Owners of private pools want floor, walls and waterline cleaned without vacuuming by hand. They need a robotic pool cleaner that drives itself under water, scrubs, filters the water it draws in and can be emptied at the poolside without being turned over. One adult lifts it out, often still full of water. Children may be near when it is opened.

It runs from our existing poolside box through our 17 m floating cable: 13 mm jacket, three cores of 1.5 mm². Pool water is chlorinated or salted, carries sand and stands in strong sun.

We make pool equipment, with our own moulding hall, toolroom, press shop and machining cells. Regular suppliers provide castings, extrusions, rubber, foam, textiles, motors, electronics, coatings and fasteners.

| Target or limit | Value |
|---|---|
| Yearly volume | 20,000 |
| Size with handle and cable outlet | at most 520 × 460 × 330 mm |
| Mass in air, without floating cable | at most 12 kg |
| Supply | 24 V, 108 W (4.5 A) at the box |
| Pool depth | 0.5 to 3 m |
| Sealed parts | IP68, proof pressure 0.5 bar |
| Flow, clean filter | at least 13 m³/h |
| Travel speed | at least 10 m/min |
| Debris | 1 kg wet, at least 2.5 litres |
| Grains held back | 0.15 mm and larger |
| Climbing | to the waterline, empty and with 1 kg of debris |
| Lift by the handle, full of water | 330 N |
| Water drained after lifting | within 20 s |
| Pull on the cable | 100 N (IEC 60335-1) |
| Push on the free edge of any opened cover | 20 N |
| Access to moving blades | ISO 13857, children from 3 years |
| Worn scrubbing parts | changed by the owner without tools |

# The design

The wall decides most of this machine. On the floor it needs only to roll and suck. On a wall something must press it on, and it must weigh almost nothing in water.

**Weight in water, and the jet**

A closed hull of about 370 × 300 × 170 mm would displace 19 litres. At 10.5 kg it would float. The hull therefore floods, and only the motors and the control board sit in a sealed case. Foam trims the rest: two blocks of about 0.65 litre under the front of the deck and two of 0.17 litre inside the front roller, near the heavy motors. I estimate that 2.5 N of weight remains in water.

The filtered water leaves upward through a grille in the lid, so its reaction presses the robot onto whatever it drives on. At 14.5 m³/h, or 4.03 litres a second, through about 19 cm² of holes, the jet leaves at 2.12 m/s and presses with 4.03 × 2.12 = 8.5 N. Friction of 2.5 / 8.5 = 0.3 then holds it on a wall. With drag I expect to need 0.45 to climb. Larger holes would pass more water but press less.

With so little pressing force, every contact must drive. Four wheels with two driven would use about half of the 8.5 N, and at a friction of 0.3 that gives 1.3 N against 2.5 N of weight. Two tracks use all of it, and they steer by running at different speeds.

**Drive and brushes from one ring gear**

Each track runs over a large front wheel and a small rear one, 144 and 84 mm high over the lugs. The gearmotor gives 87 rpm. Straight onto the wheel that would be about 36 m/min, far too fast to clean. An 18-tooth pinion in a 54-tooth ring gear inside the wheel brings it to 27 rpm at the 22.5 V left by the cable. Per turn the wheel passes 44 track ribs at 9.43 mm, so the robot travels at 11.2 m/min.

The motor's 1.2 N m becomes 1.2 × 3 × 0.9 = 3.2 N m at the wheel. Under water the tracks slip long before that: 11 N pressing on the floor, at a friction of 1, asks for 0.36 N m a wheel. Out of the water the robot weighs 103 N, and skidding its tracks at a friction of 0.9 takes 3.1 N m. I size for that, and accept heavy motors.

A second pinion of 14 teeth in the same ring gear turns the front roller at 104 rpm. Its fins move at 27 m/min and really scrub. A separate brush motor would add 1.15 kg and another sealed shaft. The rear roller turns with the rear wheels at about 50 rpm, so it scrubs gently. Both rollers are split in the middle because the tracks turn independently. Their fins stand 1.5 mm proud of the tracks and bend on the floor.

A sprung idler would need a slide working in sand. Instead the endless TPU track is moulded 0.8 % short and stretched on, with an estimated pull of 29 N. The wheel's stub carries both runs, 58 N, so the side frame has ribs on both faces running from the stub to its front screws. If a track creeps slack, the remedy is a new track. How much of the pull lasts has to be tested before release; if too little, the track needs a compound that creeps less, as a stiff cord would keep it from stretching over the wheels' flanges.

**Pump and filter**

About 7.5 kPa at 14.5 m³/h is much flow at little head, which suits an axial impeller. It is 70 mm across and turns at 2,800 rpm with 1 mm of tip gap. The 0.19 N m motor gives 0.19 × 293 = 56 W, against 30 W of flow times pressure.

Water enters a slot in the belly, passes a silicone flap into the basket, then the 100 micron mesh and a removable pleated sleeve, and reaches the impeller from the flooded hull. A door in the belly would mean turning the robot over, so the basket lifts out under a top lid. With the lid open the impeller is within reach and there is no lid switch. A screwed guard covers it from above, with slots of about 5 mm whose top stands 21 mm above the blades. From the side it is guarded by the well that the basket drops into, which is screwed on under the deck: its walls have slots 5 mm high between 4 mm bars, 24 mm from the blades.

**Keeping the motors dry**

Both gearmotors, the pump motor and the board share one case of PP-GF30. Each drive shaft passes two lip seals in a row with grease between, the outer one keeping grit from the inner. Its bearing is a 608. An Oldham disc lets the shaft sit true in its seals although the gearmotor may stand off line. The case is moulded, then its bearing seats are bored. The cover is sealed by a 3 mm cord in a 2.3 mm groove. At 0.5 bar from inside, 157 × 238 mm of cover pushes with 1,870 N, or 156 N on each of 12 screws.

An aluminium cradle, stamped and bent, carries the gearmotors and takes heat from the board. The cable's resistance is about 0.4 ohm out and back, so 3.8 A costs 1.5 V. The third core carries commands. The pump starts while the tracks stand, and the bridges limit a jammed motor's current.

**Materials and processes**

At 20,000 a year most shaped parts are injection moulded. Tub, shell, lid and frames are ASA, for sun and pool water, with walls of 2 to 3 mm and draft. Gears, wheels and the rollers' sleeves are acetal, which runs in water without grease on itself, on the frames' ASA stubs and on the PVC journals. Chlorine and sun attack acetal, so a stabilised grade has still to be proved in pool water and, for the lid's latch, in the sun. The output shafts are turned from 316 stainless and ground where they carry bearing and seals. The handle is two mouldings welded into a closed section. Motors, bearings, seals, connectors, pleated sleeve and screws are bought.

**Lifting and pulling**

The handle's 330 N acts 73 mm from its rear screws, and the front pair stands 18 mm ahead of those. The front pair pulls with 330 × 73 / 18 = 1,340 N, or 670 N a screw. The screws are 4.2 × 16 in full bosses, and ribs under the deck spread the load. Lifted this way the robot hangs nose up, so four drains with flaps sit in the tail. Their 24 holes of 9 mm give 15 cm².

The cable's relief is moulded onto the jacket and over a crimped stop sleeve. Its collar, 30 mm across, is shut between deck and front cover. There 100 N presses on about 200 mm², or 0.5 MPa.

**Assembly and service**

The motor unit is closed and pressure tested on the bench, then lowered into the tub. The left side frame goes on next, then both rollers, then the right frame. The frames' spigots enter the bearing seats and centre the unit, and only then are its feet screwed down. Brush mats, pinions, wheels and tracks follow, then the side panels snap on. The top is built separately, and its leads have loops so that it can be plugged in while held above. The brush mats button onto studs and change in place. A panel is prised off from the tail to change a track.

**Check against the brief**

- Size: met, 472 × 410 × 292 mm to the top of the cable relief.
- Mass: met, 10.5 kg.
- Supply: met while running, 3.8 A; the pump's start, at about 4.4 A, is to be tested.
- Depth, IP68 and 0.5 bar: to be tested on every unit's case.
- Flow: estimated 14.5 m³/h with the sleeve; to be tested.
- Speed: met, 11.2 m/min by gearing.
- Debris: met, about 3 litres inside the basket, which carries 1 kg.
- Grains: missed for part of the water. The mesh holds 0.1 mm, but the slot in the deck for the lid's latch, about 1 cm² of it open, lets unfiltered water into the hull, and so do gaps of 0.2 to 0.5 mm at the lid's tail, the inlet collar and the shaft slots. Before release the latch slot needs a closed cap under the deck, with the supply lead moved from below the hook, and the gaps need soft seals. The one at the lid's tail must be a lip that lets air out, since 2.5 / 9.81 = 0.25 litre left under the deck would float the robot; whether it sinks and the lid still shuts easily has to be tested. Until that lip is proved the latch slot stays open, since it also lets the hull's air out. The model still lacks the cap, the moved supply lead and the soft seals with the lip.
- Climbing, empty: to be tested; slippery tile below a friction of 0.45 will defeat it. The waterline asks for more: with the front roller half out of the water, its foam alone lifts 0.17 × 9.81 = 1.7 N less, which takes at least (2.5 + 1.3 + 1.7) / 8.5 = 0.65. The tracks' grip on wet tile must be measured before release; if it is lower, they need a grippier compound, or the jet smaller holes as far as the supply allows.
- Climbing with 1 kg: missed. Wet sand adds about 6 N, so 8.5 N of weight would need a friction of 1. Loaded, it cleans the floor only. More float would make it too light when empty. With 1.3 N of drag and a friction of 0.45 the jet would have to press with (8.5 + 1.3) / 0.45 = 22 N. Smaller holes would give that at 22 / 4.03 = 5.46 m/s, but the jet's share of the 7.5 kPa would grow from 2.2 to 14.9 kPa, and the pump would need 56 × (7.5 − 2.2 + 14.9) / 7.5 = 151 W, more than the box's 108 W. Before release I need your answer: may a loaded robot keep to the floor?
- Handle, 330 N: to be tested, above all the front screws.
- Draining: to be tested; (330 − 103) / 9.81 = 23 litres must pass 15 cm² of holes in 20 s, at 23,000 / (15 × 20) = 77 cm/s on average. If the flaps hold it below that, the tail needs more drains. Once the latch slot is capped, air must follow through the pump.
- Cable pull: to be tested.
- Opened lid, 20 N: about 24 MPa in the hinge pins; stop and shell to be tested.
- Blade access: met, from above by 5 mm slots at 21 mm where 20 is asked, and with the basket out by the well's 5 mm slots at 24 mm. Windows 42 mm high in the well would pass a child's hand, and the 8.5 mm gaps between the pump's inlet vanes a finger. The well's slots add up to about 320 cm², so the water passes them at 4,030 / 320 = 13 cm/s and they cost next to no flow. The latch slot, 6.5 mm wide with the lid open, leaves a finger about 44 mm to go round the flow guide, where 40 is asked. With no lid switch, the box must still be switched off first.
- Brushes without tools: met.
- Volume: every tool and process is chosen for 20,000 a year.

design.py (build123d, millimetres) builds the pieces and their assembly, and ends with product, the parts list, where each made piece names the folder of its shop programs. Its other words: bodies: what moves as one, the first standing still; joins: how the copies of a body hold; joints: a tree, each at 0 in the pose drawn; after: joints that move first; holds_by: the pair that keeps a setting, or hand, or load; stops: copies that meet at the end of a range; couples: gears, screws, belts and cables; rolls: how it runs on the floor; cables: drawn only; order: each copy with the way it comes from, and how far; show: about six seconds of the product at work; comes_out: pulls right out; along: threaded on before the wire is fixed; in_place: wound, tied or threaded where it sits; limbs: a latch, tab or flap that bends as part of its piece; yearly: how many are made in a year; spec: the ratings, loads, sizes and flows of such a product; drives: what moves each axis; tools: tool points with their payload. Part 1 of 4:

FILE: design.py
import functools
import math

from build123d import *

# x runs to the rear, the left side is -y. Shells are built about the middle of the footprint.
WALL = 2.5
DRAFT, PIN_DRAFT = 0.7, 0.55  # degrees: on walls, and on pins, seats and teeth
SLOPE = math.tan(math.radians(DRAFT))
SIDES = (-1, 1)

# Thread-forming screws: diameter -> pilot hole, clearance hole, boss, well for the head
PILOT = {2.9: 2.3, 3.5: 2.8, 4.2: 3.4}
CLEAR = {2.9: 3.2, 3.5: 3.8, 4.2: 4.5}
BOSS = {2.9: 6.2, 3.5: 7.4, 4.2: 9.0}
WELL = {2.9: 7.0, 3.5: 8.5, 4.2: 10.0}

# Axles, as (x, z)
FRONT_AXLE = (-163, 72)
REAR_AXLE = (193, 42)
MODULE, PRESSURE_ANGLE = 2, 20
RING_TEETH, DRIVE_TEETH, BRUSH_TEETH = 54, 18, 14
FLANK_PLAY = 0.12  # off every flank, room for sand
DRIVE_ANGLE, BRUSH_ANGLE = 30, 233  # where the pinions stand in the ring gear, from +x toward +z


def in_ring(teeth, angle):
    reach = MODULE * (RING_TEETH - teeth) / 2
    return FRONT_AXLE[0] + reach * math.cos(math.radians(angle)), FRONT_AXLE[1] + reach * math.sin(math.radians(angle))


DRIVE_AXLE = in_ring(DRIVE_TEETH, DRIVE_ANGLE)
BRUSH_AXLE = in_ring(BRUSH_TEETH, BRUSH_ANGLE)

# Tracks. The running gear is measured outward from a track's inner edge.
TRACK_Y, TRACK_WIDTH = 158, 38
LUG_COUNT, LUG_START, LUG_HEIGHT, LUG_ROOT, LUG_TOP = 42, 0.7, 4, 5.5, 3
LUG_WAVE = (3.5, 5.5, 4.5, 0, -4.5, -5.5, -3.5)  # lead of a lug, at even steps across the track
BAND = 4
PITCH_DEPTH = LUG_HEIGHT + BAND / 2
RIB_COUNT, RIB_HEIGHT, RIB_ROOT, RIB_TIP, RIB_MARGIN = 110, 4, 4, 2.4, 5
FRONT_COGS, REAR_COGS, COG_HEIGHT, COG_TIP, COG_ROOT = 44, 24, 4.6, 2.4, 3.4
TRACK_STRETCH = 2  # a track is drawn as moulded, this much short of each wheel: stretched on by 0.8 %, it pulls with 29 N
TRACK_ENDS = (FRONT_AXLE[0] + TRACK_STRETCH, FRONT_AXLE[1]), (REAR_AXLE[0] - TRACK_STRETCH, REAR_AXLE[1])
TRACK_RUN = TRACK_ENDS[1][0] - TRACK_ENDS[0][0]
TRACK_TAPER = 2 * math.atan((FRONT_AXLE[1] - REAR_AXLE[1]) / TRACK_RUN)
TRACK_GAP = 2.5  # between the lugs and the bumper
FRONT_WRAP = (FRONT_AXLE[1] - PITCH_DEPTH) * (math.pi + TRACK_TAPER)
REAR_WRAP = (REAR_AXLE[1] - PITCH_DEPTH) * (math.pi - TRACK_TAPER)
TRACK_LENGTH = 2 * TRACK_RUN + FRONT_WRAP + REAR_WRAP

# Wheels and pinions
WHEEL_IN, WHEEL_FLANGE, WHEEL_OUT = 1, 33.5, 36
DRIVE_WEB, DRIVEN_WEB = 20, 12
SPOKES, SPOKE_TOP, SPOKE_WINDOW, SPOKE_CIRCLE = 5, 27.5, 28, 34
STUB_D, STUB_END, BLOCK_D = 22, 32, 42
RUNNING_PLAY = 0.3
PINION_IN, PINION_WEB = 2, 12

# Side frames and panels
FRAME_IN, FRAME_PLATE, FRAME_DEPTH = -6.5, 3, 10
FRAME_CUT = -141  # from here on the frame passes under the bumper
FRAME_SCREWS = ((-126, 55), (-70, 98), (-70, 30), (108, 66), (108, 30))
FRAME_SEAT, FRAME_RIB = 7, 7
NOSE_RIB, NOSE_RIB_Z, RIM_GAP = (2.5, 6), (67.5, 61.5), 2  # width, and height on the inner face; where two leave the stub; their room beside the wheel's rim
HUB_IN = FRAME_RIB + 1  # the drive wheel's hub runs beyond these ribs
HOOKS = ((-35, 94, 1), (-35, 28, -1), (134, 66, 1), (134, 28, -1))  # x, z, the way the barb looks
HOOK_WIDTH, HOOK_BARB, HOOK_BACK, PAD_TOP = 12, 0.8, 0.55, 17
PANEL_PEGS, PEG_D = ((-70, 64), (108, 48)), 11
RAIL_DEPTH, RAIL_TOP = 9.8, RIB_MARGIN - 0.8  # the rails that keep a track from wandering inward
BUSH = (8.06, 10, 7, 15, 1)  # flanged bush 8 x 10 x 7, flange 15 x 1
REGISTER = (21.9, 17, 4.5)  # the frame's spigot in the motor case's seat, which keeps bush and bearing in line: outside, bore, length
PANEL_IN, PANEL_EDGE, PANEL_OUT, PANEL_DEPTH, PANEL_ROUND = 37, 38.2, 47, 9.5, 9
DISC_R, DISC_GROOVE, DISC_DISH, DISC_SINK, DISC_SLOT = 39, 2, 3.5, 7, 100  # the slots above and below the disc span this angle
HUB_HOOK, HUB_BARB, HUB_RIBS, HUB_RIB = (6, 14), 0.6, 8, (24, 53, 31)  # a hook's span beside the hub; a rib's radii and its edge
BAR_LENGTH, BAR_WIDTH = 41, 9

# Brush rollers, measured from the middle of the robot
BRUSH_BITE, BRUSH_GAP = 1.5, 3  # the fins stand proud of the tracks, and bend on the floor; their room in the tub
BRUSH_R, REAR_BRUSH_R = round(BRUSH_AXLE[1]) + BRUSH_BITE, REAR_AXLE[1] + BRUSH_BITE
BRUSH_IN, BRUSH_OUT = 0.8, 146
FIN_COUNT, FIN_ROOT, FIN_TIP, FIN_BLADES, FIN_SLIT = 20, 1.6, 1, 6, 1.6
DRUM_D, DRUM_WALL, DRUM_IN, DRUM_OUT = 50, 2, 3, 148
BRUSH_BORE, BRUSH_TAB, BRUSH_SEAM = 49, 5.5, 1  # a mat is stretched round its drum; its tabs reach past the studs
BRUSH_HUB, TAB_PITCH = DRUM_D / 2 + WALL, (BRUSH_OUT - BRUSH_IN) / FIN_BLADES
STUDS, STUD = [BRUSH_IN + (k + 0.5) * TAB_PITCH for k in range(FIN_BLADES)], (4, 6.4, 1.8)  # neck, head, height of the head
JOURNAL_D, SPIGOT_D, SPIGOT_FLATS, SOCKET_PLAY = 18, 15, 12, 0.12
SLEEVE_D, SLEEVE_FLANGE = 23, 58
SLEEVE_BARB, SLEEVE_SEAT, SLEEVE_KEY = 0.4, -1.5, (4, -20)  # the key: its diameter and place
AXLE_D, AXLE_HALF, END_CHAMFER = 8, 151, 0.5

# Body. Outlines are rows: height at x = 0, slope along x, front, rear, half width, fullness in front, fullness behind.
PLAN_X = -10
SEAM_Z, SEAM_TILT = 144, -0.036  # the shell parts at its widest line
RIM = (206.5, 0.07, -183, 163, 171, 3.4, 3.4)  # the edge of lid and trim
LEDGE_Z, LEDGE_WIDTH = RIM[0] - WALL - 0.3, 8
SHELL_ROWS = ((SEAM_Z, SEAM_TILT, -194, 208, 181, 3.4, 3.25), (164, 0, -193, 201, 180, 3.4, 3.25), (183, 0.033, -191, 187, 178.5, 3.4, 3.3),
              (197, 0.058, -188.5, 174.5, 176.5, 3.4, 3.35), (LEDGE_Z, RIM[1], -186.5, 167, 174.5, 3.4, 3.4))
TUB_FLOOR, BAND_FOOT, TUB_TOP = 15, 97, 122
TUB_FRONT, TUB_REAR, TUB_HALF, TUB_CORNER, TUB_CROWN, BAND_LEAN = -188, 185, 151, 60, 700, 6.5
BUMPER_ROWS = ((TUB_TOP, 0, -190.5, 189, 153, 4.6, 5), (127.5, -0.015, -191.4, 196, 156.5, 4.32, 4.2), (133, -0.028, -192.3, 202, 164, 3.95, 3.55),
               (138.5, -0.034, -193.2, 206, 175, 3.57, 3.3), SHELL_ROWS[0])
BAND_RIBS, BAND_PITCH, BAND_RIB = 61, 5.3, (3.2, 2.4)  # ribs at each end; their width and height
DECK_Z = 188
POST_XS, POST_Y, SHELF_Z, NICHE = (-96, -5, 86), 140, 110, (22, 130)  # the six shell screws
INLET_X, INLET = 75, (26, 160)
DRAINS, DRAIN_D, DRAIN_SHEET = ((127, 35), (127, 95)), 36, 1  # in the tail, which hangs lowest from the handle
DRAIN_HOLES, DRAIN_HOLE, DRAIN_CIRCLE = 6, 9, 21.4
DRAIN_SPIGOT, FLAP_SPIGOT, FLAP_SQUEEZE = 6.5, 5.4, 0.15  # screws bear on spigots, and squeeze the flaps by this share
SLOT_HALF, SLOT_RIM = 14.8, 18  # the slots that the motor case's bosses drop into
WINDOW, WINDOW_Z, WINDOW_X, WINDOW_BACK, WINDOW_RIB = (66, 24), 151, -195, -189.5, 27
CROWN, CROWN_RISE, CROWN_POWER = 35.5, 0.075, 2.4  # the dome over the rim
SHIELD = ((-177, 0), (-176, 40), (-170, 75), (-155, 96), (-131, 104), (-99, 103), (-67, 95), (-27, 81), (14, 63), (49, 42), (68, 22), (75, 0))  # half of the silver field
SHIELD_STEP, SHIELD_BORDER, JOINT_GAP = 0.8, (3, 0.5), 0.2
LID_FRONT, LID_GAP = -99, 0.45
POD_Z, POD_TILT, POD_TOP, POD_FOOT, POD_FOOT_Z, POD_FOOT_TILT = 250, 0.085, (-76, 62, 34), (-93, 69, 43), 229, 0.2
POD_ROUND, POD_BLEND, POD_INLAY = 4, 8, 6
NOZZLE_X, NOZZLE_R, NOZZLE_Z, NOZZLE_TILT, NOZZLE_MOUTH, NOZZLE_BLEND = 121, 37, 244, -0.25, 33.5, 4
GRILLE_PITCH, GRILLE_BAR, GRILLE_Z = 12, 2.6, NOZZLE_Z - WALL
GRILLE_NOSE = 1  # the bars thin toward the duct, so that each hole is a nozzle
RECESS_TOP, RECESS_FLOOR, RECESS_Z, RECESS_BLEND = (-156, 44, 26), (-132, 34, 18), 193, 3  # front, half width, corner
LIP_FRONT, LIP_HALF, LIP_Z = -126, 37, 218
LATCH_X, LATCH_WIDTH, LATCH_LEG, LATCH_BARB, LATCH_BEND = -101, 22, (22, 35), 1.8, 7
LATCH_LEAF, LATCH_ROOT, LATCH_GUSSET = 1.4, -96.8, 10  # the two leaves that it tips on, and their middle; the ribs of its hook
STRIKER, STRIKER_EDGE, STRIKER_HOLE, STRIKER_Y = (10, 56, 2), LATCH_X + 0.7, 3.8, 22  # its wide holes let the catch be set
STRIKER_SCREW, CATCH_Z = (STRIKER_EDGE + STRIKER[0] / 2, STRIKER_Y), DECK_Z - WALL - STRIKER[2] - 0.4
HANDLE_X, HANDLE_Y, HANDLE_END, HANDLE_HALF, HANDLE_CORNER = -195, 84, -108, 11.5, 30
HANDLE_TOP, HANDLE_SPLIT, HANDLE_UNDER, HANDLE_KNEE, HANDLE_FOOT = 239, 227, 217, -150, -152
HANDLE_ROUND, HANDLE_DROP = 7, 26
HANDLE_SCREWS, HANDLE_SEAT = ((-122, HANDLE_Y), (-140, HANDLE_Y)), 201
DECK_RIBS, DECK_RIB, CROSS_RIB = (HANDLE_Y - 7, HANDLE_Y + 7), 14, 18  # they carry the handle to the wall and the front posts
GRIP_PEGS, GRIP_PEG, HANDLE_WEB, WEB_Z = ((HANDLE_X, 35), (-167, HANDLE_Y)), 3, 2.2, 220
TRIM_SCREWS = ((-118, 128), (-150, 116))
COVER_SCREWS = ((-112, 62), (-164, 34))
CABLE_AT, CABLE_D, LEAD_D = (-147, -54), 13, 7
FERRULE, CABLE_END = (17, 6), 3  # the stop sleeve on the jacket, and how far the cable's piece stands out of the relief
RELIEF_SPIGOT = 24  # its hole in the deck passes the angled plug
RELIEF_TOP, RELIEF_D, RELIEF_COLLAR = 292, (25, 20), 6
RELIEF_SLOTS, RELIEF_PITCH, RELIEF_SLOT, RELIEF_SPINE = 6, 12, 5, 13  # the spines between the slots: half their angle
HINGE, FLAP_R, FLAP_HALF, HINGE_PIN, LID_OPEN = (163, 203), 19, 83, 6, 95
HINGE_SCREWS, HINGE_SEAT, NOTCH_X, SADDLE = ((151.5, 96.5), (148, 106.5)), DECK_Z - WALL, 150, (160.2, 207)
CHEEK, TAIL_RIBS, TAIL_TIE = 3.5, (73.5, 80.5), 48
LINER_Z, LINER_FRONT, DUCT_HALF = 200.5, -96, 41
LID_SCREWS = ((-72, 120), (48, 100), (108, 88))
SPINE_SCREW, LATCH_SCREW, LID_BOSS = (0, 55), (-89, 30), 11
LIGHT_SCREW, LIGHT_SEAT = (-170, 21), 166
# The floats under the deck and in the front roller leave the flooded robot about 2.5 N heavy, light enough for its jet to hold it on a wall
FLOAT_PEGS, FLOAT_Z = ((-62, 110), (-125, 105)), (140.5, 185)
FLOAT_PLAN = ((-180, 68), (-95, 67), (-75, 59), (7, 59), (7, 127), (-16, 127), (-16, 165), (-90, 163), (-105, 151), (-146, 145), (-172, 113))
ROLLER_FLOAT, ROLLER_FLOAT_Y = (45.5, 13.5, 125), DRUM_IN + 8.5  # outside and bore at its wide end, length

# Basket: front, rear, half width, corner in front, corner behind
BASKET_MOUTH, BASKET_FOOT, BASKET_FLOOR, BASKET_TOP, BASKET_WALL = (20, 131, 122, 10, 38), (38, 112, 102, 10, 14), 22, 199.5, 2
BASKET_RIM, SLEEVE_DEPTH, PLEATS = 12, 7, 72
CAGE_IN, CAGE_WALL, CAGE_FOOT, CAGE_ROWS = SLEEVE_DEPTH + 1, 2, 21.7, [(z, z + 5) for z in range(34, 170, 9)]  # slots of 5, and 24 from the blades: ISO 13857 for children
CAGE_SCREWS = ((1, 45), (110, 136))
LIP_RIB_Y, DECK_SEAM = 55, (1, 0.5)
MESH_ROWS, MESH_BAR, MESH, MESH_CORNER = ((34, 101), (108, 176)), 7, 0.3, 2
CHIMNEY, CHIMNEY_Z, STRIP_X, STRIP_PITCH = (46, 95, 88), 44, 53.5, 65
INLET_FLAP, FLAP_EDGE, INLET_SHEET, STRIP, STRIP_SHEET = (45, 173, 4), 6, 1, (10, 166, 3), 2  # length, width, corner
FLAP_LEAF, LEAF_FRONT = 3, 9  # the flap is thick where it spans the inlet, and thin at its hinge
SLEEVE_CATCH = (0.7, 60)  # height and length of the barbs that keep the filter sleeve on
BAIL_AT, BAIL_Y, BAIL_BAR, BAIL_FRONT, BAIL_PIN, BAIL_HEAD = (70, 195), 127, (4, 9), 10, 5.6, 2
BAIL_OVER = 180 - 2 * math.degrees(math.atan(BAIL_BAR[1] / 2 / (BASKET_MOUTH[1] - 0.15 - BAIL_AT[0])))  # past upright it lies on the rear wall

# Motor unit
MOTOR_D, MOTOR_OFFSET, MOTOR_FACE, MOTOR_LENGTH, MOTOR_BOLTS = 63, 14, 109, 106, 50
MOTOR_AXIS = (DRIVE_AXLE[0] + MOTOR_OFFSET, DRIVE_AXLE[1])
CASE, CASE_WALL, CASE_FLOOR, CASE_TOP, CASE_NOSE = (-154, 3, 119, 14, 14), 3, 43, 118, ((-154, 78), (-128, 43))
FLANGE_WIDTH, FLANGE, COVER_TOP = 12, 4, 140
CORD, GROOVE, GROOVE_OUT = 3, (3.9, 2.3), 0.8
CASE_SCREWS = ((CASE[0] - 7.5, 33), (CASE[0] - 7.5, 98), (CASE[1] + 7.5, 33), (CASE[1] + 7.5, 98), (-113.5, CASE[2] + 7.5), (-43, CASE[2] + 7.5))
FEET, FOOT_Z, FOOT_HOLE = ((-66, 92), (-22, 92)), 28, 5.2  # wide holes: the side frames locate the unit
FLOOR_RIBS, FLOOR_RIB, COVER_RIBS, COVER_RIB = (0, 30, 62, 92), 12, (39, 69, 94), 14  # against 0.5 bar; a box spanner reaches the connectors' nuts between them
CRADLE_Z, SHEET, SHEET_CORNER, CRADLE_X = 55, 2, 3, (-126, -3)
SADDLE_Y, MOTOR_PAD = 35, (14, 20, 1.6)  # a motor's tail lies on a pad, over a rib of the case
SHAFT_D, SHAFT_FLAT, GEARHEAD_DEPTH = 8, 3, 14
TANG, TANG_END, OUTPUT_D = 4, 5.5, 12  # gearmotor and shaft end in crossed tangs
COUPLING_Y, COUPLING, COUPLING_PLAY = 109.7, (15, 12, 5), 0.15  # the Oldham disc between them takes up 0.8 of offset: diameter, length, depth of a slot
BEARING_Y, BEARING, BEARING_SHOULDER, BEARING_SEAT = 125, (8, 22, 7), 20, 21.96  # bearing 608
SPACER, SEAL_WIDTH, PUMP_SEAL, RETAINER = (16, 22, 1.5), 6, (16, 7), 0.3  # DIN 988 support ring, lip seals 8 x 22 x 6 and 8 x 16 x 7
SEALS = 2  # in a row on every shaft, with grease between: the outer one keeps the grit from the inner
SEAL_Y = BEARING_Y + BEARING[2] + SPACER[2]
SEAT_END = TRACK_Y + FRAME_IN - 1
PLATE_SIZE, PUMP_PILOT, PILOT_LENGTH, M4_CLEAR, STANDOFF_D, OUTPUT_HOLE = 74, 22, 6, 4.5, 4.2, 17.5
PUMP_X, PUMP_LENGTH, PUMP_BOLTS, PUMP_POSTS, PLATE_Z = -48, 78, 40, 31, 131
IMPELLER_D, IMPELLER_Z, IMPELLER_HUB, BLADES, BLADE_RISE = 70, (164, 181), 14, 5, 5.2
BLADE, BLADE_FACE, BLADE_EDGE = (3.4, 1.8), 0.3, 0.9  # thickness at root and tip; the share of it above the chord; the land at the trailing edge
GUIDE_Z, TIP_GAP, GUARD_SCREW, VANES, VANE_RADII = 160, 1, 53, 20, (34, 42)
PUMP_SEAT = PLATE_Z + PILOT_LENGTH + 0.2
GUARD_RINGS, GUARD_PITCH, GUARD_BAR, GUARD_HEIGHT = 6, 6.4, 1.5, 9  # slots of 5, and 20 from the blades: ISO 13857 for children
GUIDE_SEAL, GUIDE_GAP = (72, 82, 5), 3.4  # foam, squeezed by a third
PORT, PORT_D, PORT_FLATS, GASKET, GASKET_SQUEEZE = (-104, 54), 16, 22, 2, 0.4  # M12 panel connectors with an M16 x 1.5 neck: supply on the left, light on the right
PORT_Z, PLUG_AXIS, PLUG_ARM = COVER_TOP + GASKET - GASKET_SQUEEZE, 30, 32
BOARD_AT, BOARD, BOARD_HOLES, STANDOFF = (-43, -71), (78, 70, 1.6), (35, 31), 6
BOARD_Z = CRADLE_Z + SHEET + STANDOFF
PLUGS = {"Supply plug": (3, 3.96, 8.5, 16), "Motor plug": (2, 3.96, 8.5, 16), "Signal plug": (4, 2.5, 5.8, 10)}  # JST VH and XH: pins, pitch, depth, height
PIN_HOLES = {3.96: 1.7, 2.5: 0.95}
# Sockets on the board: piece, x, y
SOCKETS = {"J1": ("Supply plug", -20, -28), "J2": ("Motor plug", -22, 28), "J3": ("Motor plug", -8, 28), "J4": ("Motor plug", 20, -28),
           "J5": ("Signal plug", 6, 29), "J6": ("Signal plug", 22, 29), "J7": ("Signal plug", 1, -29)}


# ---------------------------------------------------------------- shapes that many pieces use

def both(places):
    return [(x, side * y) for x, y in places for side in SIDES]


def polar(radius, angle, z=0):
    return Vector(radius * math.cos(angle), radius * math.sin(angle), z)


def peg(d, z0, z1, at=(0, 0), draft=DRAFT):
    """A round boss or core, d across at z0 and narrowing toward z1."""
    plane, height = Plane((*at, z0), x_dir=(1, 0, 0), z_dir=(0, 0, z1 - z0)), abs(z1 - z0)
    return Solid.make_cone(d / 2, d / 2 - height * math.tan(math.radians(draft)), height, plane) if draft else Solid.make_cylinder(d / 2, height, plane)


def rod(d, z0, z1, at=(0, 0)):
    return peg(d, z0, z1, at, 0)


def brick(x0, x1, y0, y1, z0, z1):
    return Solid.make_box(abs(x1 - x0), abs(y1 - y0), abs(z1 - z0), Plane((min(x0, x1), min(y0, y1), min(z0, z1))))


def lifted(shape, z):
    return shape.moved(Pos(0, 0, z))


def ruled(*outlines):
    return Solid.make_loft(outlines, ruled=True)


def prism(outline, z0, z1):
    return Solid.extrude(Face(lifted(outline, z0)), (0, 0, z1 - z0))


def tapered(outline, z0, z1, inset=0, draft=DRAFT):
    """outline(inset) at z0, narrowing toward z1."""
    return ruled(lifted(outline(inset), z0), lifted(outline(inset + abs(z1 - z0) * math.tan(math.radians(draft))), z1))


def polygon(points):
    return Wire.make_polygon([Vector(*p) for p in points])


def faceted(lower, upper):
    """The solid between two polygons whose sides are parallel in pairs."""
    sides = [Face(polygon([a, b, d, c])) for a, b, c, d in zip(lower, lower[1:] + lower[:1], upper, upper[1:] + upper[:1])]
    return Solid(Shell([Face(polygon(lower)), Face(polygon(upper)), *sides]))


def rib(x0, x1, y0, y1, z0, z1, draft=DRAFT):
    (x0, x1), (y0, y1), lean = sorted((x0, x1)), sorted((y0, y1)), abs(z1 - z0) * math.tan(math.radians(draft))
    return faceted(*([(x0 + i, y0 + i, z), (x1 - i, y0 + i, z), (x1 - i, y1 - i, z), (x0 + i, y1 - i, z)] for i, z in ((0, z0), (lean, z1))))


def rounded(front, rear, half, r_front, r_rear=None, inset=0):
    """A rectangle about the x axis with round corners; a stadium where they meet."""
    front, rear, half, r_front, r_rear = front + inset, rear - inset, half - inset, r_front - inset, (r_rear or r_front) - inset
    corners = [((rear - r_rear, half - r_rear), r_rear, 0), ((front + r_front, half - r_front), r_front, 90), ((front + r_front, r_front - half), r_front, 180), ((rear - r_rear, r_rear - half), r_rear, 270)]
    arcs = [Edge.make_three_point_arc(*(Vector(*c) + polar(r, math.radians(a + k)) for k in (0, 45, 90))) for c, r, a in corners]
    edges = []
    for arc, after in zip(arcs, arcs[1:] + arcs[:1]):
        edges += [arc, Edge.make_line(arc @ 1, after @ 0)] if (arc @ 1 - after @ 0).length > 0.01 else [arc]
    return Wire(edges)


def stadium(length, width, inset=0):
    return rounded(-length / 2, length / 2, width / 2, width / 2, inset=inset)


def slanted(z, tilt, x=0):
    return Plane((x, 0, z), x_dir=(1, 0, tilt), z_dir=(-tilt, 0, 1))


def below(z, tilt=0, x=0):
    return brick(-500, 500, -500, 500, -400, 0).moved(slanted(z, tilt, x).location)


def across(outline, half=300):
    """A side profile, drawn as (x, z), carried across the robot."""
    return prism(outline, -half, half).moved(Plane.XZ.location)


def sideways(at, side, y=0, turn=0):
    """The place of a piece whose z points out of that side of the robot, turned from +x toward +z."""
    return Plane((at[0], side * y, at[1]), x_dir=(math.cos(math.radians(turn)), 0, math.sin(math.radians(turn))), z_dir=(0, side, 0)).location


def turned(points):
    return Solid.revolve(Face(polygon([(r, 0, z) for r, z in points])), 360, Axis.Z)


def flatted(d, flats, z0, z1, draft=PIN_DRAFT):
    """A round with a flat on +x, or one on each side; flats is their distance from the axis."""
    return peg(d, z0, z1, draft=draft) & rib(flats[0] if len(flats) > 1 else -d, flats[-1], -d, d, z0, z1, draft)


def hollow_cone(screw, z0, z1, at, wall=WALL):
    """A well that sinks a screw's head from the wall at z0 to a seat at z1: its outside, and its room with the screw's hole."""
    way = math.copysign(1, z1 - z0)
    mouth = WELL[screw] + 2 * abs(z1 - z0) * SLOPE
    return peg(mouth + 2 * wall - 1, z0, z1, at), [peg(mouth, z0 - way * 0.01, z1 - way * wall, at), rod(CLEAR[screw], z0, z1, at)]


def pin(d, z0, z1, at=(0, 0)):
    return peg(d, z0, z1, at, PIN_DRAFT)


def pilot(screw, mouth, end, at=(0, 0)):
    return pin(PILOT[screw], mouth, end, at)


def boss(screw, root, end, at):
    return peg(BOSS[screw] + 2 * abs(end - root) * SLOPE, root, end, at)


def oval_point(row, angle):
    z, tilt, front, rear, half, n_front, n_rear = row
    c, s = math.cos(angle), math.sin(angle)
    n, reach = (n_rear, rear - PLAN_X) if c > 0 else (n_front, PLAN_X - front)
    r = (abs(c) ** n + abs(s) ** n) ** (-1 / n)
    return Vector(PLAN_X + reach * r * c, half * r * s, z + tilt * (PLAN_X + reach * r * c))


def oval(row, steps=10):
    """A full oval in four spans that meet at its corners."""
    spans, step = [], math.pi / 2 / steps
    for quarter in range(4):
        angles = [(quarter + 0.5) * math.pi / 2 + k * step for k in range(steps + 1)]
        ways = [(oval_point(row, a + 1e-4) - oval_point(row, a - 1e-4)) * (step / 2e-4) for a in (angles[0], angles[-1])]
        spans.append(Edge.make_spline([oval_point(row, a) for a in angles], ways, parameters=list(range(steps + 1)), scale=False))
    return Wire(spans)


def shrunk(rows, inset):
    """The rows of the surface that lies inset inside the one through rows."""
    result = []
    for k, row in enumerate(rows):
        a, b = rows[max(k - 1, 0)], rows[min(k + 1, len(rows) - 1)]
        lean = [min(math.hypot(1, (b[i] - a[i]) / (b[0] - a[0] + (b[1] - a[1]) * x)), 2.2) for i, x in ((2, row[2]), (3, row[3]), (4, 0))]
        result.append((*row[:2], row[2] + inset * lean[0], row[3] - inset * lean[1], row[4] - inset * lean[2], *row[5:]))
    return result


def level(row, z, inset=0):
    return oval((z, 0, row[2] + inset, row[3] - inset, row[4] - inset, *row[5:]))


# ---------------------------------------------------------------- the skin

@functools.cache
def shell_body(inset=0):
    body = Solid.make_loft([oval(row) for row in shrunk(SHELL_ROWS, inset)])
    return body & below(LEDGE_Z - inset, RIM[1]) if inset else body


@functools.cache
def bumper_body(inset=0):
    return Solid.make_loft([oval(row) for row in shrunk(BUMPER_ROWS, inset)])


@functools.cache
def deck_well(grow=0):
    return ruled(level(RIM, DECK_Z - grow, LEDGE_WIDTH + 0.6 - grow), level(RIM, DECK_Z + 40, LEDGE_WIDTH - grow))


@functools.cache
def shell_wall():
    return shell_body() - (shell_body(WALL) - deck_well(WALL)) - deck_well()


def dome_height(x, y):
    z, tilt, _, rear, half, n, _ = RIM
    out = (abs((x - PLAN_X) / (rear - PLAN_X)) ** n + abs(y / half) ** n) ** (1 / n)
    return z + tilt * x + (CROWN + CROWN_RISE * x) * (1 - out ** CROWN_POWER)


@functools.cache
def under_dome(down=0):
    stations = range(-210, 211, 30)
    points = [[Vector(PLAN_X + x, y, dome_height(PLAN_X + x, y) - down) for y in stations] for x in stations]
    sections = [Wire([Edge.make_spline(row, parameters=list(range(len(row)))), *Wire.make_polygon([row[-1], (row[0].X, row[-1].Y, 60), (row[0].X, row[0].Y, 60), row[0]], close=False).edges()]) for row in points]
    return Solid.make_loft(sections)


def shield_height(x):
    """The silver field is level from side to side, and follows the dome along its edge."""
    edge = [(u, dome_height(u, v) + SHIELD_STEP) for u, v in SHIELD]
    (x0, z0), (x1, z1) = next((a, b) for a, b in zip(edge, edge[1:]) if x <= b[0])
    return z0 + (z1 - z0) * (x - x0) / (x1 - x0)


@functools.cache
def under_shield(down=0):
    crest = [Vector(x, dome_height(x, y) + SHIELD_STEP - down) for x, y in (SHIELD[0], *SHIELD[3:-2], SHIELD[-1])]
    crest = [crest[0] - Vector(50, 12), *crest, crest[-1] + Vector(40, -7)]
    return across(Wire([Edge.make_spline(crest), *Wire.make_polygon([crest[-1], (crest[-1].X, 100), (crest[0].X, 100), crest[0]], close=False).edges()]))


@functools.cache
def shield_plan(grow):
    points = [Vector(x, y) for x, y in SHIELD] + [Vector(x, -y) for x, y in SHIELD[-2:0:-1]]
    along = [(points[(k + 1) % len(points)] - points[k - 1]).normalized() for k in range(len(points))]
    return prism(Wire([Edge.make_spline([p + Vector(-t.Y, t.X) * grow for p, t in zip(points, along)], periodic=True)]), 150, 300)


def ahead(x):
    return brick(-400, x, -400, 400, 0, 400)


@functools.cache
def blue_skin():
    return (prism(level(RIM, 0), 150, 300) - shield_plan(JOINT_GAP) & under_lid()) - under_lid(WALL)


@functools.cache
def under_spine(inset=0):
    """The silver field with the pod that rises from it."""
    foot = rounded(*POD_FOOT, POD_FOOT[2], inset=inset).moved(slanted(POD_FOOT_Z, POD_FOOT_TILT).location)
    pod = ruled(foot, rounded(*POD_TOP, POD_TOP[2], inset=inset).moved(slanted(POD_Z - inset, POD_TILT).location))
    pod = pod.fillet(POD_ROUND - inset, pod.faces().sort_by(Axis.Z)[-1].edges())
    return blended(pod + under_shield(inset), POD_BLEND + inset)


def nozzle_cone(inset):
    return peg(2 * (NOZZLE_R - inset) + 6, NOZZLE_Z - 43, NOZZLE_Z + 20, (NOZZLE_X, 0), 4)


def nozzle(inset=0):
    return nozzle_cone(inset) & below(NOZZLE_Z - inset, NOZZLE_TILT, NOZZLE_X)


def blended(body, radius):
    """The body with a blend round the opening in its largest pierced face."""
    field = max((face for face in body.faces() if face.inner_wires()), key=lambda face: face.area)
    return body.fillet(radius, field.inner_wires()[0].edges())


@functools.cache
def under_lid(inset=0):
    """The dome with the nozzle that rises from it."""
    spout = nozzle(inset)
    return blended(under_dome(inset) + (spout if inset else spout.fillet(1.5, spout.faces().sort_by(Axis.Z)[-1].edges())), NOZZLE_BLEND + inset)


def shield_border():
    """The low step round the silver field."""
    return shield_plan(1) - shield_plan(-SHIELD_BORDER[0]) - under_shield(SHIELD_BORDER[1])


def recess(grow=0):
    floor, top = (rounded(front, LID_FRONT + 60, half, corner, inset=-grow) for front, half, corner in (RECESS_FLOOR, RECESS_TOP))
    return ruled(lifted(floor, RECESS_Z - grow), lifted(top, LIP_Z + 2))


def handle_plan(inset):
    """The loop seen from above; its legs run on past their ends."""
    end, half, loop = HANDLE_END + 10, HANDLE_HALF - inset, []
    for out in (half, -half):
        x, y, r = HANDLE_X - out, HANDLE_Y + out, HANDLE_CORNER + out
        bend = r * (1 - math.sqrt(0.5))
        loop += [Edge.make_line((end, y), (x + r, y)), Edge.make_three_point_arc((x + r, y), (x + bend, y - bend), (x, y - r)), Edge.make_line((x, y - r), (x, r - y)),
                 Edge.make_three_point_arc((x, r - y), (x + bend, bend - y), (x + r, -y)), Edge.make_line((x + r, -y), (end, -y))]
    return Wire(loop + [Edge.make_line((end, side * (HANDLE_Y + half)), (end, side * (HANDLE_Y - half))) for side in SIDES])


def falling(z, knee, end, drop):
    """All below a line that runs level to knee and then falls in an arc, by drop at end."""
    arc = Edge.make_tangent_arc((knee, z), (1, 0), (end, z - drop))
    tail = arc @ 1 + (arc % 1) * 25
    return across(Wire([arc, *Wire.make_polygon([arc @ 1, tail, (tail.X, 150), (-260, 150), (-260, z), arc @ 0], close=False).edges()]))


def under_split(up=0):
    return falling(HANDLE_SPLIT + up, HANDLE_KNEE + 12, HANDLE_END + 2, 10)


@functools.cache
def handle_body(inset=0):
    """A round-shouldered section, led round the loop and down at both ends."""
    corner, reach, bend = HANDLE_X + HANDLE_CORNER, HANDLE_Y - HANDLE_CORNER, HANDLE_CORNER * (1 - math.sqrt(0.5))
    leg = [Edge.make_three_point_arc((HANDLE_X, reach), (HANDLE_X + bend, HANDLE_Y - bend), (corner, HANDLE_Y)), Edge.make_line((corner, HANDLE_Y), (HANDLE_KNEE, HANDLE_Y)),
           Edge.make_tangent_arc((HANDLE_KNEE, HANDLE_Y, 0), (1, 0, 0), (HANDLE_END + 5, HANDLE_Y, -HANDLE_DROP))]
    path = Wire([Edge.make_line((HANDLE_X, -reach), (HANDLE_X, reach)), *leg, *(edge.mirror(Plane.XZ) for edge in leg)])
    depth, lean = HANDLE_TOP - HANDLE_SPLIT, math.tan(math.radians(3))
    section = Face(polygon([(way * (HANDLE_HALF - inset - (depth + z) * lean), z) for way, z in ((-1, -39 - inset), (1, -39 - inset), (1, -inset), (-1, -inset))]))
    section = section.fillet_2d(HANDLE_ROUND - inset, section.vertices().sort_by(Axis.Y)[-2:])
    return lifted(Solid.sweep(section.moved(Plane(path @ 0, x_dir=(0, 1, 0), z_dir=(path % 0) * math.copysign(1, (path % 0).X)).location), path), HANDLE_TOP)


@functools.cache
def grip_body(inset=0):
    keel = falling(HANDLE_UNDER + inset, HANDLE_FOOT - 22 + inset, HANDLE_FOOT + inset, 14)
    body = tapered(handle_plan, HANDLE_SPLIT + 1, HANDLE_SPLIT - 27, inset, 6) - keel
    return body - under_shield(-inset)


def brush_housing(axle, radius):
    """The hollow in the tub in which a roller turns."""
    (x, z), r, way = axle, radius + BRUSH_GAP, -math.copysign(1, axle[0])
    lean = math.radians(3)
    inner, top = Vector(x + way * r * math.cos(lean), z + r * math.sin(lean)), Vector(x, z + r)
    arc = Edge.make_three_point_arc(inner, (x + way * r * math.sqrt(0.5), z + r * math.sqrt(0.5)), top)
    return across(Wire([arc, *Wire.make_polygon([top, (x - way * 60, z + r), (x - way * 60, 0), (inner.X + way * inner.Y * math.tan(lean), 0), inner], close=False).edges()]))


def inlet_plan(inset):
    return rounded(-INLET[0] / 2, INLET[0] / 2, INLET[1] / 2, 8, inset=inset).moved(Pos(INLET_X, 0))


def tub_arcs(way):
    """Centre of the crown and of the corner at the front (-1) or the rear (1), and the angle at which they meet."""
    crown = (TUB_FRONT if way < 0 else TUB_REAR) - way * TUB_CROWN
    angle = math.asin((TUB_HALF - TUB_CORNER) / (TUB_CROWN - TUB_CORNER))
    return crown, crown + way * (TUB_CROWN - TUB_CORNER) * math.cos(angle), angle


def on_tub(way, run, inset=0):
    """A point of the tub's rim, run along it from the middle of an end."""
    (crown, corner, meet), side = tub_arcs(way), math.copysign(1, run)
    if abs(run) <= TUB_CROWN * meet:
        at = polar(TUB_CROWN - inset, abs(run) / TUB_CROWN)
        return Vector(crown + way * at.X, side * at.Y)
    at = polar(TUB_CORNER - inset, meet + (abs(run) - TUB_CROWN * meet) / TUB_CORNER)
    return Vector(corner + way * at.X, side * (TUB_HALF - TUB_CORNER + at.Y))


def tub_plan(inset):
    meet = tub_arcs(1)[2]
    crown, corner = TUB_CROWN * meet, TUB_CORNER * (math.pi / 2 - meet)
    spans, edges = ((-crown - corner, -crown), (-crown, crown), (crown, crown + corner)), []
    for way in SIDES:
        edges += [Edge.make_three_point_arc(*(on_tub(way, way * run, inset) for run in (a, (a + b) / 2, b))) for a, b in spans]
        edges.append(Edge.make_line(on_tub(way, way * (crown + corner), inset), on_tub(-way, way * (crown + corner), inset)))
    return Wire(edges)


@functools.cache
def tub_body(inset=0):
    """The tub as a solid; with an inset, the surface that lies so far inside its walls."""
    hollows = [brush_housing(BRUSH_AXLE, BRUSH_R + inset), brush_housing(REAR_AXLE, REAR_BRUSH_R + inset)]
    hollows += [rib(x - NICHE[0] / 2 - inset, x + NICHE[0] / 2 + inset, side * (NICHE[1] - 1 - inset), side * 170, 0, SHELF_Z + inset) for x in POST_XS for side in SIDES]
    hollows += [peg(WELL[4.2] + 2 + 2 * inset, TUB_FLOOR - 1, FOOT_Z - WALL + inset, at, 3) for at in both(FEET)]
    hollows.append(tapered(inlet_plan, TUB_FLOOR - 1, CHIMNEY_Z - BASKET_WALL - 0.3 - WALL + inset, -3 - inset, 3))
    levels = ((BAND_LEAN + 1, TUB_FLOOR + inset), (BAND_LEAN, BAND_FOOT), (0, TUB_TOP))
    return ruled(*(lifted(tub_plan(lean + inset), z) for lean, z in levels)).cut(*hollows)


def track_plan(depth, ends=(FRONT_AXLE, REAR_AXLE)):
    """The outline that lies depth inside the tips of the lugs, as (x, z)."""
    def on(axle, angle):
        return Vector(*axle) + polar(axle[1] - depth, angle)
    front, rear = ends
    top, bottom = math.pi / 2 - 2 * math.atan((front[1] - rear[1]) / (rear[0] - front[0])), -math.pi / 2
    return Wire([Edge.make_line(on(front, bottom), on(rear, bottom)), Edge.make_three_point_arc(*(on(rear, a) for a in (bottom, 0, top))),
                 Edge.make_line(on(rear, top), on(front, top)), Edge.make_three_point_arc(*(on(front, a) for a in (top, math.pi, bottom)))])


def on_track(run, depth, along, z):
    """A point of the track, run along its pitch line from under the front axle toward the rear."""
    run, (front, rear) = run % TRACK_LENGTH, TRACK_ENDS
    if run < TRACK_RUN:
        centre, angle, straight = front, -math.pi / 2, run
    elif run < TRACK_RUN + REAR_WRAP:
        centre, angle, straight = rear, -math.pi / 2 + (run - TRACK_RUN) / (rear[1] - PITCH_DEPTH), 0
    elif run < 2 * TRACK_RUN + REAR_WRAP:
        centre, angle, straight = rear, math.pi / 2 - TRACK_TAPER, run - TRACK_RUN - REAR_WRAP
    else:
        centre, angle, straight = front, -math.pi / 2 + (run - TRACK_LENGTH) / (front[1] - PITCH_DEPTH), 0
    return Vector(*centre, z) + polar(centre[1] - depth, angle) + polar(straight + along, angle + math.pi / 2)


def involute_plan(teeth, root, tip, inset):
    """Involute teeth with one on +x, every flank moved in by inset."""
    pitch, alpha = MODULE * teeth / 2, math.radians(PRESSURE_ANGLE)
    base, root, tip = pitch * math.cos(alpha), root - inset, tip - inset

    def half(r):
        roll = math.acos(base / max(r, base))
        return (math.pi / 2 - 2 * inset / MODULE / math.cos(alpha)) / teeth + math.tan(alpha) - alpha - math.tan(roll) + roll
    low, edges, step = max(base, root), [], 2 * math.pi / teeth
    radii = (low, (low + tip) / 2, tip)
    for a in (k * step for k in range(teeth)):
        rising, sinking = ([polar(r, a + way * half(r)) for r in radii] for way in SIDES)
        foot, heel = polar(root, a - half(root)), polar(root, a + half(root))
        flanks = [Edge.make_three_point_arc(*rising), Edge.make_three_point_arc(rising[2], polar(tip, a), sinking[2]), Edge.make_three_point_arc(*sinking[::-1])]
        edges += [Edge.make_line(foot, rising[0]), *flanks, Edge.make_line(sinking[0], heel)] if root < base else flanks
        edges.append(Edge.make_three_point_arc(heel, polar(root, a + step / 2), polar(root, a + step - half(root))))
    return Wire(edges)


def cog_points(cogs, tip, inset, z):
    """A track wheel's outline, with a gap on +x."""
    root, points = tip - COG_HEIGHT, []
    for k in range(cogs):
        a = 2 * math.pi * (k + 0.5) / cogs
        points += [polar(r - inset, a, z) + polar(way * (w / 2 - inset), a + math.pi / 2) for r, w, way in ((root, COG_ROOT, -1), (tip, COG_TIP, -1), (tip, COG_TIP, 1), (root, COG_ROOT, 1))]
    return points


def basket_plan(z):
    share = (z - BASKET_FLOOR) / (DECK_Z - BASKET_FLOOR)
    return [a + (b - a) * share for a, b in zip(BASKET_FOOT, BASKET_MOUTH)]


def mouth_plan(inset):
    return rounded(*BASKET_MOUTH, inset=inset)


def basket_outline(z, inset=0):
    return lifted(rounded(*basket_plan(z), inset=inset), z)


def case_plan(inset):
    return rounded(*CASE, inset=inset)


def case_body(inset=0):
    (x0, z0), (x1, z1) = CASE_NOSE
    nose = below(z0 + inset * math.hypot(1, (z1 - z0) / (x1 - x0)), (z1 - z0) / (x1 - x0), x0)
    return tapered(case_plan, CASE_TOP, CASE_FLOOR + inset, inset) - nose


# ---------------------------------------------------------------- chassis and covers

DRAIN_SEAT = TUB_FLOOR - DRAIN_SHEET * (1 - FLAP_SQUEEZE)


def band_ribs():
    """The upright ribs round nose and tail, evenly spaced along the tub's rim."""
    ribs = []
    for way in SIDES:
        for k in range(BAND_RIBS):
            run, sections = (k - (BAND_RIBS - 1) / 2) * BAND_PITCH, []
            if way < 0 and on_tub(way, run).X > DRIVE_AXLE[0] - SLOT_RIM - 4:  # they end at the rims of the slots, behind the tracks
                continue
            out = on_tub(way, run, -1) - on_tub(way, run)
            along = Vector(-out.Y, out.X)
            for lean, z, size in ((BAND_LEAN, BAND_FOOT + 0.5, 0.8), (0, TUB_TOP, 1)):
                at, width, height = on_tub(way, run, lean) + Vector(0, 0, z), BAND_RIB[0] * size, BAND_RIB[1] * size
                sections.append([at - along * width * 0.55 - out * 0.7 * size, at - along * width * 0.3 + out * height, at + along * width * 0.3 + out * height, at + along * width * 0.55 - out * 0.7 * size])
            ribs.append(faceted(*sections))
    return ribs


def shaft_slots():
    x, z = DRIVE_AXLE
    slot = polygon([(x - SLOT_HALF, z - SLOT_HALF), (x + SLOT_HALF, z - SLOT_HALF), (x + SLOT_HALF + 0.6, TUB_TOP + 1), (x - SLOT_HALF - 0.6, TUB_TOP + 1)])
    return [prism(slot, side * 125, side * 160).moved(Plane.XZ.location) for side in SIDES]


def slot_rims():
    """They reach out to the side frames, which shut the slots against the pump's suction."""
    return [rib(-SLOT_RIM, SLOT_RIM, side * SLOT_RIM, -side * 45, 132, TRACK_Y + FRAME_IN - 0.2).moved(sideways(DRIVE_AXLE, side)) & below(TUB_TOP) for side in SIDES]


def make_tub():
    drains, seat = both(DRAINS), TRACK_Y + FRAME_SEAT
    frame_places = [sideways(at, side) for at in FRAME_SCREWS for side in SIDES]
    with BuildPart() as tub:
        add(tub_body())
        add([boss(4.2, 138, seat, (0, 0)).moved(place) for place in frame_places] + slot_rims())
        add(tub_body(WALL), mode=Mode.SUBTRACT)
        add([pilot(4.2, seat, seat - 20).moved(place) for place in frame_places], mode=Mode.SUBTRACT)
        add([boss(3.5, TUB_FLOOR + 1, TUB_FLOOR + 10.5, at) for at in drains] + [peg(DRAIN_SPIGOT, TUB_FLOOR, DRAIN_SEAT, at) for at in drains])
        with BuildSketch(Plane.XY.offset(TUB_FLOOR)):
            with Locations(*drains):
                with PolarLocations(DRAIN_CIRCLE / 2, DRAIN_HOLES, 30):
                    Circle(DRAIN_HOLE / 2)
        extrude(amount=WALL, mode=Mode.SUBTRACT)
        add([pilot(3.5, DRAIN_SEAT, TUB_FLOOR + 8.5, at) for at in drains], mode=Mode.SUBTRACT)
        add([rod(FOOT_HOLE, TUB_FLOOR, FOOT_Z, at) for at in both(FEET)], mode=Mode.SUBTRACT)
        add([rod(CLEAR[4.2], SHELF_Z, SHELF_Z + WALL, at) for at in both((x, POST_Y) for x in POST_XS)], mode=Mode.SUBTRACT)
        add([prism(inlet_plan(0.5), TUB_FLOOR, CHIMNEY_Z), *shaft_slots()], mode=Mode.SUBTRACT)
        add(band_ribs())
    return tub.part


def window_hole():
    return prism(stadium(*WINDOW, -0.2), 0, 12).moved(Plane((WINDOW_X - 5, 0, WINDOW_Z), x_dir=(0, 1, 0), z_dir=(1, 0, 0)).location)


def slot_caps(inset=0):
    """Pockets of the bumper that roof over the slots of the drive shafts"""
    x, half = DRIVE_AXLE[0], SLOT_RIM - inset
    return [rib(x - half, x + half, side * 135, side * (TRACK_Y + FRAME_IN - 0.2 - inset), TUB_TOP + 23 + inset, TUB_TOP + inset) for side in SIDES]


def track_arches(inset=0):
    """The bumper is hollowed over the upper run of each track"""
    gap = TRACK_GAP + inset
    roof = below(FRONT_AXLE[1] + (FRONT_AXLE[1] + gap) / math.cos(TRACK_TAPER), -math.tan(TRACK_TAPER), FRONT_AXLE[0])
    return [rib(-200, 60, side * (TRACK_Y - gap - 1), side * 220, 115, 155, 2) & roof for side in SIDES]


def make_bumper():
    floor, tabs = TUB_TOP + WALL, []
    for angle in (20, 55, 90, 125, 160):
        for side in SIDES:
            at, inner = (oval_point(shrunk(SHELL_ROWS, inset)[0], side * math.radians(angle)) for inset in (WALL + 0.4, WALL + 10))
            tabs.append(rib(-0.3, 7, -1.1, 1.1, TUB_TOP - at.Z, 4).moved(Plane(at, x_dir=(inner.X - at.X, inner.Y - at.Y, 0), z_dir=(0, 0, 1)).location))
    tabs += [rib(WINDOW_BACK + 1.9, WINDOW_BACK + 6.5, y - 1.1, y + 1.1, TUB_TOP, WINDOW_Z - 7, PIN_DRAFT) for y in (-WINDOW_RIB, WINDOW_RIB)]  # behind the window
    outside = below(SEAM_Z - 1, SEAM_TILT) - (bumper_body(1) - track_arches(1))
    with BuildPart() as bumper:
        add(bumper_body() - track_arches())
        add(slot_caps())
        add([bumper_body(WALL) - below(floor) - track_arches(WALL), *slot_caps(WALL)], mode=Mode.SUBTRACT)
        add([tab - outside - below(floor - 1) for tab in tabs])
        add(tapered(tub_plan, TUB_TOP, TUB_TOP - 2.5, WALL + 0.3, 15))
        add(tapered(tub_plan, floor + 8, TUB_TOP - 3, WALL + 2.4, 1), mode=Mode.SUBTRACT)
        add(window_hole(), mode=Mode.SUBTRACT)
    return bumper.part


def make_window():
    depth = WINDOW_BACK - WINDOW_X
    with BuildPart() as window:
        with BuildSketch():
            SlotOverall(*WINDOW)
        extrude(amount=depth, taper=2)
        fillet(window.faces().sort_by(Axis.Z)[-1].edges(), 1.2)
        with BuildSketch():
            SlotOverall(WINDOW[0] + 6, WINDOW[1] + 4)
        extrude(amount=-1.8)
        with BuildSketch(Plane.XY.offset(-1.8)):
            SlotOverall(WINDOW[0] - 4.5, WINDOW[1] - 4.5)
        extrude(amount=depth - 0.4, taper=2, mode=Mode.SUBTRACT)
    return window.part


def hinge_notch(play, front):
    """Where the lid's tail is let into the shell."""
    barrel = rod(2 * (FLAP_R + play), -FLAP_HALF - play, FLAP_HALF + play).moved(sideways(HINGE, -1)) - ahead(HINGE[0])
    return barrel + brick(front, HINGE[0] + 6, -FLAP_HALF - play, FLAP_HALF + play, HINGE[1] - FLAP_R + 1, 240)


def shell_ribs():
    """Under the handle, behind the window, and behind the fingers of the hinge blocks."""
    under, x, back, ribs = DECK_Z - WALL, POST_XS[0], WINDOW_BACK + 1.9, []
    stay = polygon([(back + 0.05, WINDOW_Z + 7.5), (back + 3, WINDOW_Z + 7.5), (back + 7, 195), (-200, 195), (-200, WINDOW_Z + 15), (back - 0.05, WINDOW_Z + 15)])
    for side in SIDES:
        ribs += [rib(-200, x + 1.2, side * y - 1.3, side * y + 1.3, 195, under - DECK_RIB) for y in DECK_RIBS]
        ribs.append(rib(x - 1.5, x + 1.5, side * (DECK_RIBS[0] - 1.3), side * 190, 200, under - CROSS_RIB))
        ribs.append(across(stay) & rib(-210, -170, side * WINDOW_RIB - 1.3, side * WINDOW_RIB + 1.3, 196, WINDOW_Z))
        ribs.append(rib(SADDLE[0] - 0.15, 180, side * (FLAP_HALF - 1), side * (FLAP_HALF + 7), SADDLE[1] + 12, SADDLE[1]))
    return ribs


def shell_wells():
    return [hollow_cone(4.2, DECK_Z - WALL, HANDLE_SEAT, at) for at in both(HANDLE_SCREWS)]


def post_cores(grow=0):
    return [peg(11 + 2 * grow, DECK_Z + 0.01, SHELF_Z + 19 - grow, at) for at in both((x, POST_Y) for x in POST_XS)]

def make_shell():
    under, shelf, posts = DECK_Z - WALL, SHELF_Z + WALL, both((x, POST_Y) for x in POST_XS)
    guards, hinges, lights, hangers = both([(PUMP_X, GUARD_SCREW)]), both(HINGE_SCREWS), both([LIGHT_SCREW]), both([STRIKER_SCREW, *CAGE_SCREWS])
    inside = shell_body(1) - deck_well(1)
    with BuildPart() as shell:
        add(shell_wall())
        add([solid & inside for solid in (*shell_ribs(), *(boss(3.5, 220, HINGE_SEAT, at) for at in hinges))])
        add([hinge_notch(0.5, NOTCH_X), brick(140, HINGE[0], -FLAP_HALF - 0.5, FLAP_HALF + 0.5, LINER_Z - 0.3, 240), window_hole()], mode=Mode.SUBTRACT)
        add(rib(NOTCH_X - WALL - 0.2, NOTCH_X + 0.03, -FLAP_HALF - 7, FLAP_HALF + 7, DECK_Z - 1, LINER_Z - 0.3))  # stops the lid and shuts the hull off under it
        add([peg(15.5, under, shelf + 14, at) for at in posts] + [boss(4.2, shelf + 14, shelf, at) for at in posts])
        add([boss(3.5, under, under - 8, at) for at in guards] + [boss(2.9, under, LIGHT_SEAT, at) for at in lights] + [boss(2.9, DECK_Z, DECK_Z + 8, at) for at in hangers])
        add([peg(7, under, FLOAT_Z[0] + 14, at) for at in both(FLOAT_PEGS)] + [outside for outside, _ in shell_wells()])
        add([room for _, rooms in shell_wells() for room in rooms] + post_cores(), mode=Mode.SUBTRACT)
        add([pilot(4.2, shelf, shelf + 17, at) for at in posts] + [pilot(3.5, DECK_Z, under - 6, at) for at in guards], mode=Mode.SUBTRACT)
        add([pilot(2.9, LIGHT_SEAT, under, at) for at in lights] + [pilot(3.5, HINGE_SEAT, LEDGE_Z + RIM[1] * at[0] - WALL, at) for at in hinges], mode=Mode.SUBTRACT)
        add([pin(3, FLOAT_Z[0] + 14, under, at) for at in both(FLOAT_PEGS)] + [pilot(2.9, under, under + 8.5, at) for at in hangers], mode=Mode.SUBTRACT)
        with BuildSketch(Plane.XY.offset(under)):
            add(Face(mouth_plan(-SLEEVE_DEPTH - 1.2)))
            with Locations((PUMP_X, 0)):
                Circle(GUIDE_SEAL[1] / 2 + 0.3)
            with Locations(CABLE_AT):
                Circle(RELIEF_SPIGOT / 2 + 0.1)
            with Locations((STRIKER_EDGE + LATCH_BARB + 0.7, 0)):
                Rectangle(9, LATCH_WIDTH + 2, align=(Align.MAX, Align.CENTER))
            with Locations(*both(TRIM_SCREWS + COVER_SCREWS)):
                Circle(CLEAR[2.9] / 2)
        extrude(amount=WALL, mode=Mode.SUBTRACT)
        add(brick(PUMP_X, BASKET_MOUTH[0], -DECK_SEAM[0] / 2, DECK_SEAM[0] / 2, DECK_Z - DECK_SEAM[1], DECK_Z), mode=Mode.SUBTRACT)
    return shell.part


def make_striker():
    with BuildPart() as striker:
        with BuildSketch():
            RectangleRounded(STRIKER[0], STRIKER[1], 2)
            with GridLocations(0, 2 * STRIKER_Y, 1, 2):
                Circle(STRIKER_HOLE / 2, mode=Mode.SUBTRACT)
        extrude(amount=STRIKER[2])
    return striker.part


def make_front_trim():
    with BuildPart() as trim:
        add(blue_skin() & ahead(LID_FRONT - LID_GAP))
        for at in both(TRIM_SCREWS):
            add(boss(2.9, 215, DECK_Z, at) & under_dome(1))
            add(pilot(2.9, DECK_Z, dome_height(*at) - WALL, at), mode=Mode.SUBTRACT)
    return trim.part


def cover_field():
    """The front of the silver field as a solid, with the finger recess and the blend round its mouth."""
    body = (shield_plan(-JOINT_GAP) & under_shield() & ahead(LID_FRONT + 2)) - recess()
    top = max((face for face in body.faces() if face.normal_at().Z > 0.9), key=lambda face: face.area)
    return body.fillet(RECESS_BLEND, [edge for edge in top.edges() if abs(edge.center().Y) < RECESS_TOP[1] and edge.center().X > RECESS_TOP[0]])


def make_front_cover():
    with BuildPart() as cover:
        add(cover_field() - (under_shield(WALL) - recess(WALL)) - shield_border())
        add([solid & under_shield(1) for solid in (peg(RELIEF_D[0] + 6, 215, DECK_Z + RELIEF_COLLAR, CABLE_AT), *(boss(2.9, 220, DECK_Z, at) for at in both(COVER_SCREWS)))])
        add([peg(RELIEF_D[0] + 0.4, DECK_Z, 220, CABLE_AT, -DRAFT), brick(LATCH_X - 7, 0, -RECESS_FLOOR[1] + 8, RECESS_FLOOR[1] - 8, DECK_Z, RECESS_Z + 1)], mode=Mode.SUBTRACT)
        add([pilot(2.9, DECK_Z, shield_height(at[0]) - WALL, at) for at in both(COVER_SCREWS)], mode=Mode.SUBTRACT)
        add([rod(BOSS[4.2] + 1.2, HANDLE_SEAT, 230, at) for at in both(HANDLE_SCREWS)], mode=Mode.SUBTRACT)
        add(ahead(LID_FRONT - LID_GAP), mode=Mode.INTERSECT)
    return cover.part


def make_handle():
    """A web runs round the loop and deepens, without a step, toward the screws"""
    (rear, _), (front, _) = HANDLE_SCREWS
    depth = across(polygon([(-220, WEB_Z), (front - 26, WEB_Z), (front - 12, 213), (front, 210), (rear, 215), (rear, 245), (-220, 245)]))
    with BuildPart() as handle:
        add(handle_body() - handle_body(WALL) - under_split() & ahead(HANDLE_END))
        add(tapered(handle_plan, HANDLE_TOP, HANDLE_SEAT, HANDLE_HALF - HANDLE_WEB / 2, PIN_DRAFT) & depth & handle_body(1))
        for at in both(HANDLE_SCREWS):
            add(boss(4.2, HANDLE_TOP, HANDLE_SEAT, at) & (handle_body(1) + below(HANDLE_UNDER)))  # it stands on the deck all round its screw
            add(pilot(4.2, HANDLE_SEAT, HANDLE_TOP, at) & (handle_body(WALL + 0.3) + below(HANDLE_UNDER)), mode=Mode.SUBTRACT)
        for at in both(GRIP_PEGS):
            add(peg(GRIP_PEG + 3.6, HANDLE_TOP, WEB_Z - 0.3, at) & handle_body(1))
            add(pin(GRIP_PEG + 0.2, WEB_Z - 0.3, HANDLE_TOP, at) & handle_body(WALL + 0.3), mode=Mode.SUBTRACT)
    return handle.part


def make_handle_base():
    """Located by four pegs and welded all along the seam, it closes the handle's section."""
    with BuildPart() as base:
        add(grip_body() - grip_body(2) & under_split() & ahead(HANDLE_END - 1))
        add([peg(GRIP_PEG, HANDLE_UNDER + 1, HANDLE_SPLIT - 2, at, 1.5) for at in both(GRIP_PEGS)])
        add([rod(BOSS[4.2] + 1.2, HANDLE_SEAT, HANDLE_SPLIT, at) for at in both(HANDLE_SCREWS)], mode=Mode.SUBTRACT)
    return base.part


def make_supply_cable():
    """Bought: the robot's end of the floating cable. A stop sleeve is crimped on the jacket, and the inner lead runs on."""
    with BuildPart() as cable:
        add([rod(CABLE_D, 0, RELIEF_TOP - DECK_Z + CABLE_END), rod(FERRULE[0], 0, FERRULE[1]), rod(LEAD_D, -WALL - CABLE_END, 0)])
    return cable.part


def make_strain_relief():
    """Moulded onto the jacket and round its stop sleeve. Its collar, shut between deck and front cover, takes the cable's pull."""
    height, foot, top = RELIEF_TOP - DECK_Z, RELIEF_D[0] / 2, RELIEF_D[1] / 2
    spine = 2 * foot * math.tan(math.radians(RELIEF_SPINE))
    with BuildPart() as relief:
        with BuildSketch(Plane.XZ):
            Polygon((0, -WALL), (RELIEF_SPIGOT / 2 - 0.5, -WALL), (RELIEF_SPIGOT / 2, 0), (foot + 2.5, 0), (foot + 2.5, RELIEF_COLLAR), (foot, RELIEF_COLLAR), (foot, 26), (top, height), (0, height), align=None)
        revolve(axis=Axis.Z)
        add([rod(LEAD_D, -WALL, 0), rod(FERRULE[0], 0, FERRULE[1]), rod(CABLE_D - 0.1, 0, height)], mode=Mode.SUBTRACT)  # its rings shrink onto the jacket
        with BuildSketch(*[Plane.XY.offset(height - 16 - k * RELIEF_PITCH) for k in range(RELIEF_SLOTS)]):
            Rectangle(3 * foot, 3 * foot)
            for side in SIDES:
                Polygon((0, -side), (spine, side * 2 * foot), (-spine, side * 2 * foot), align=None, mode=Mode.SUBTRACT)
            Circle(CABLE_D / 2)
        extrude(amount=RELIEF_SLOT / 2, both=True, mode=Mode.SUBTRACT)
    return relief.part
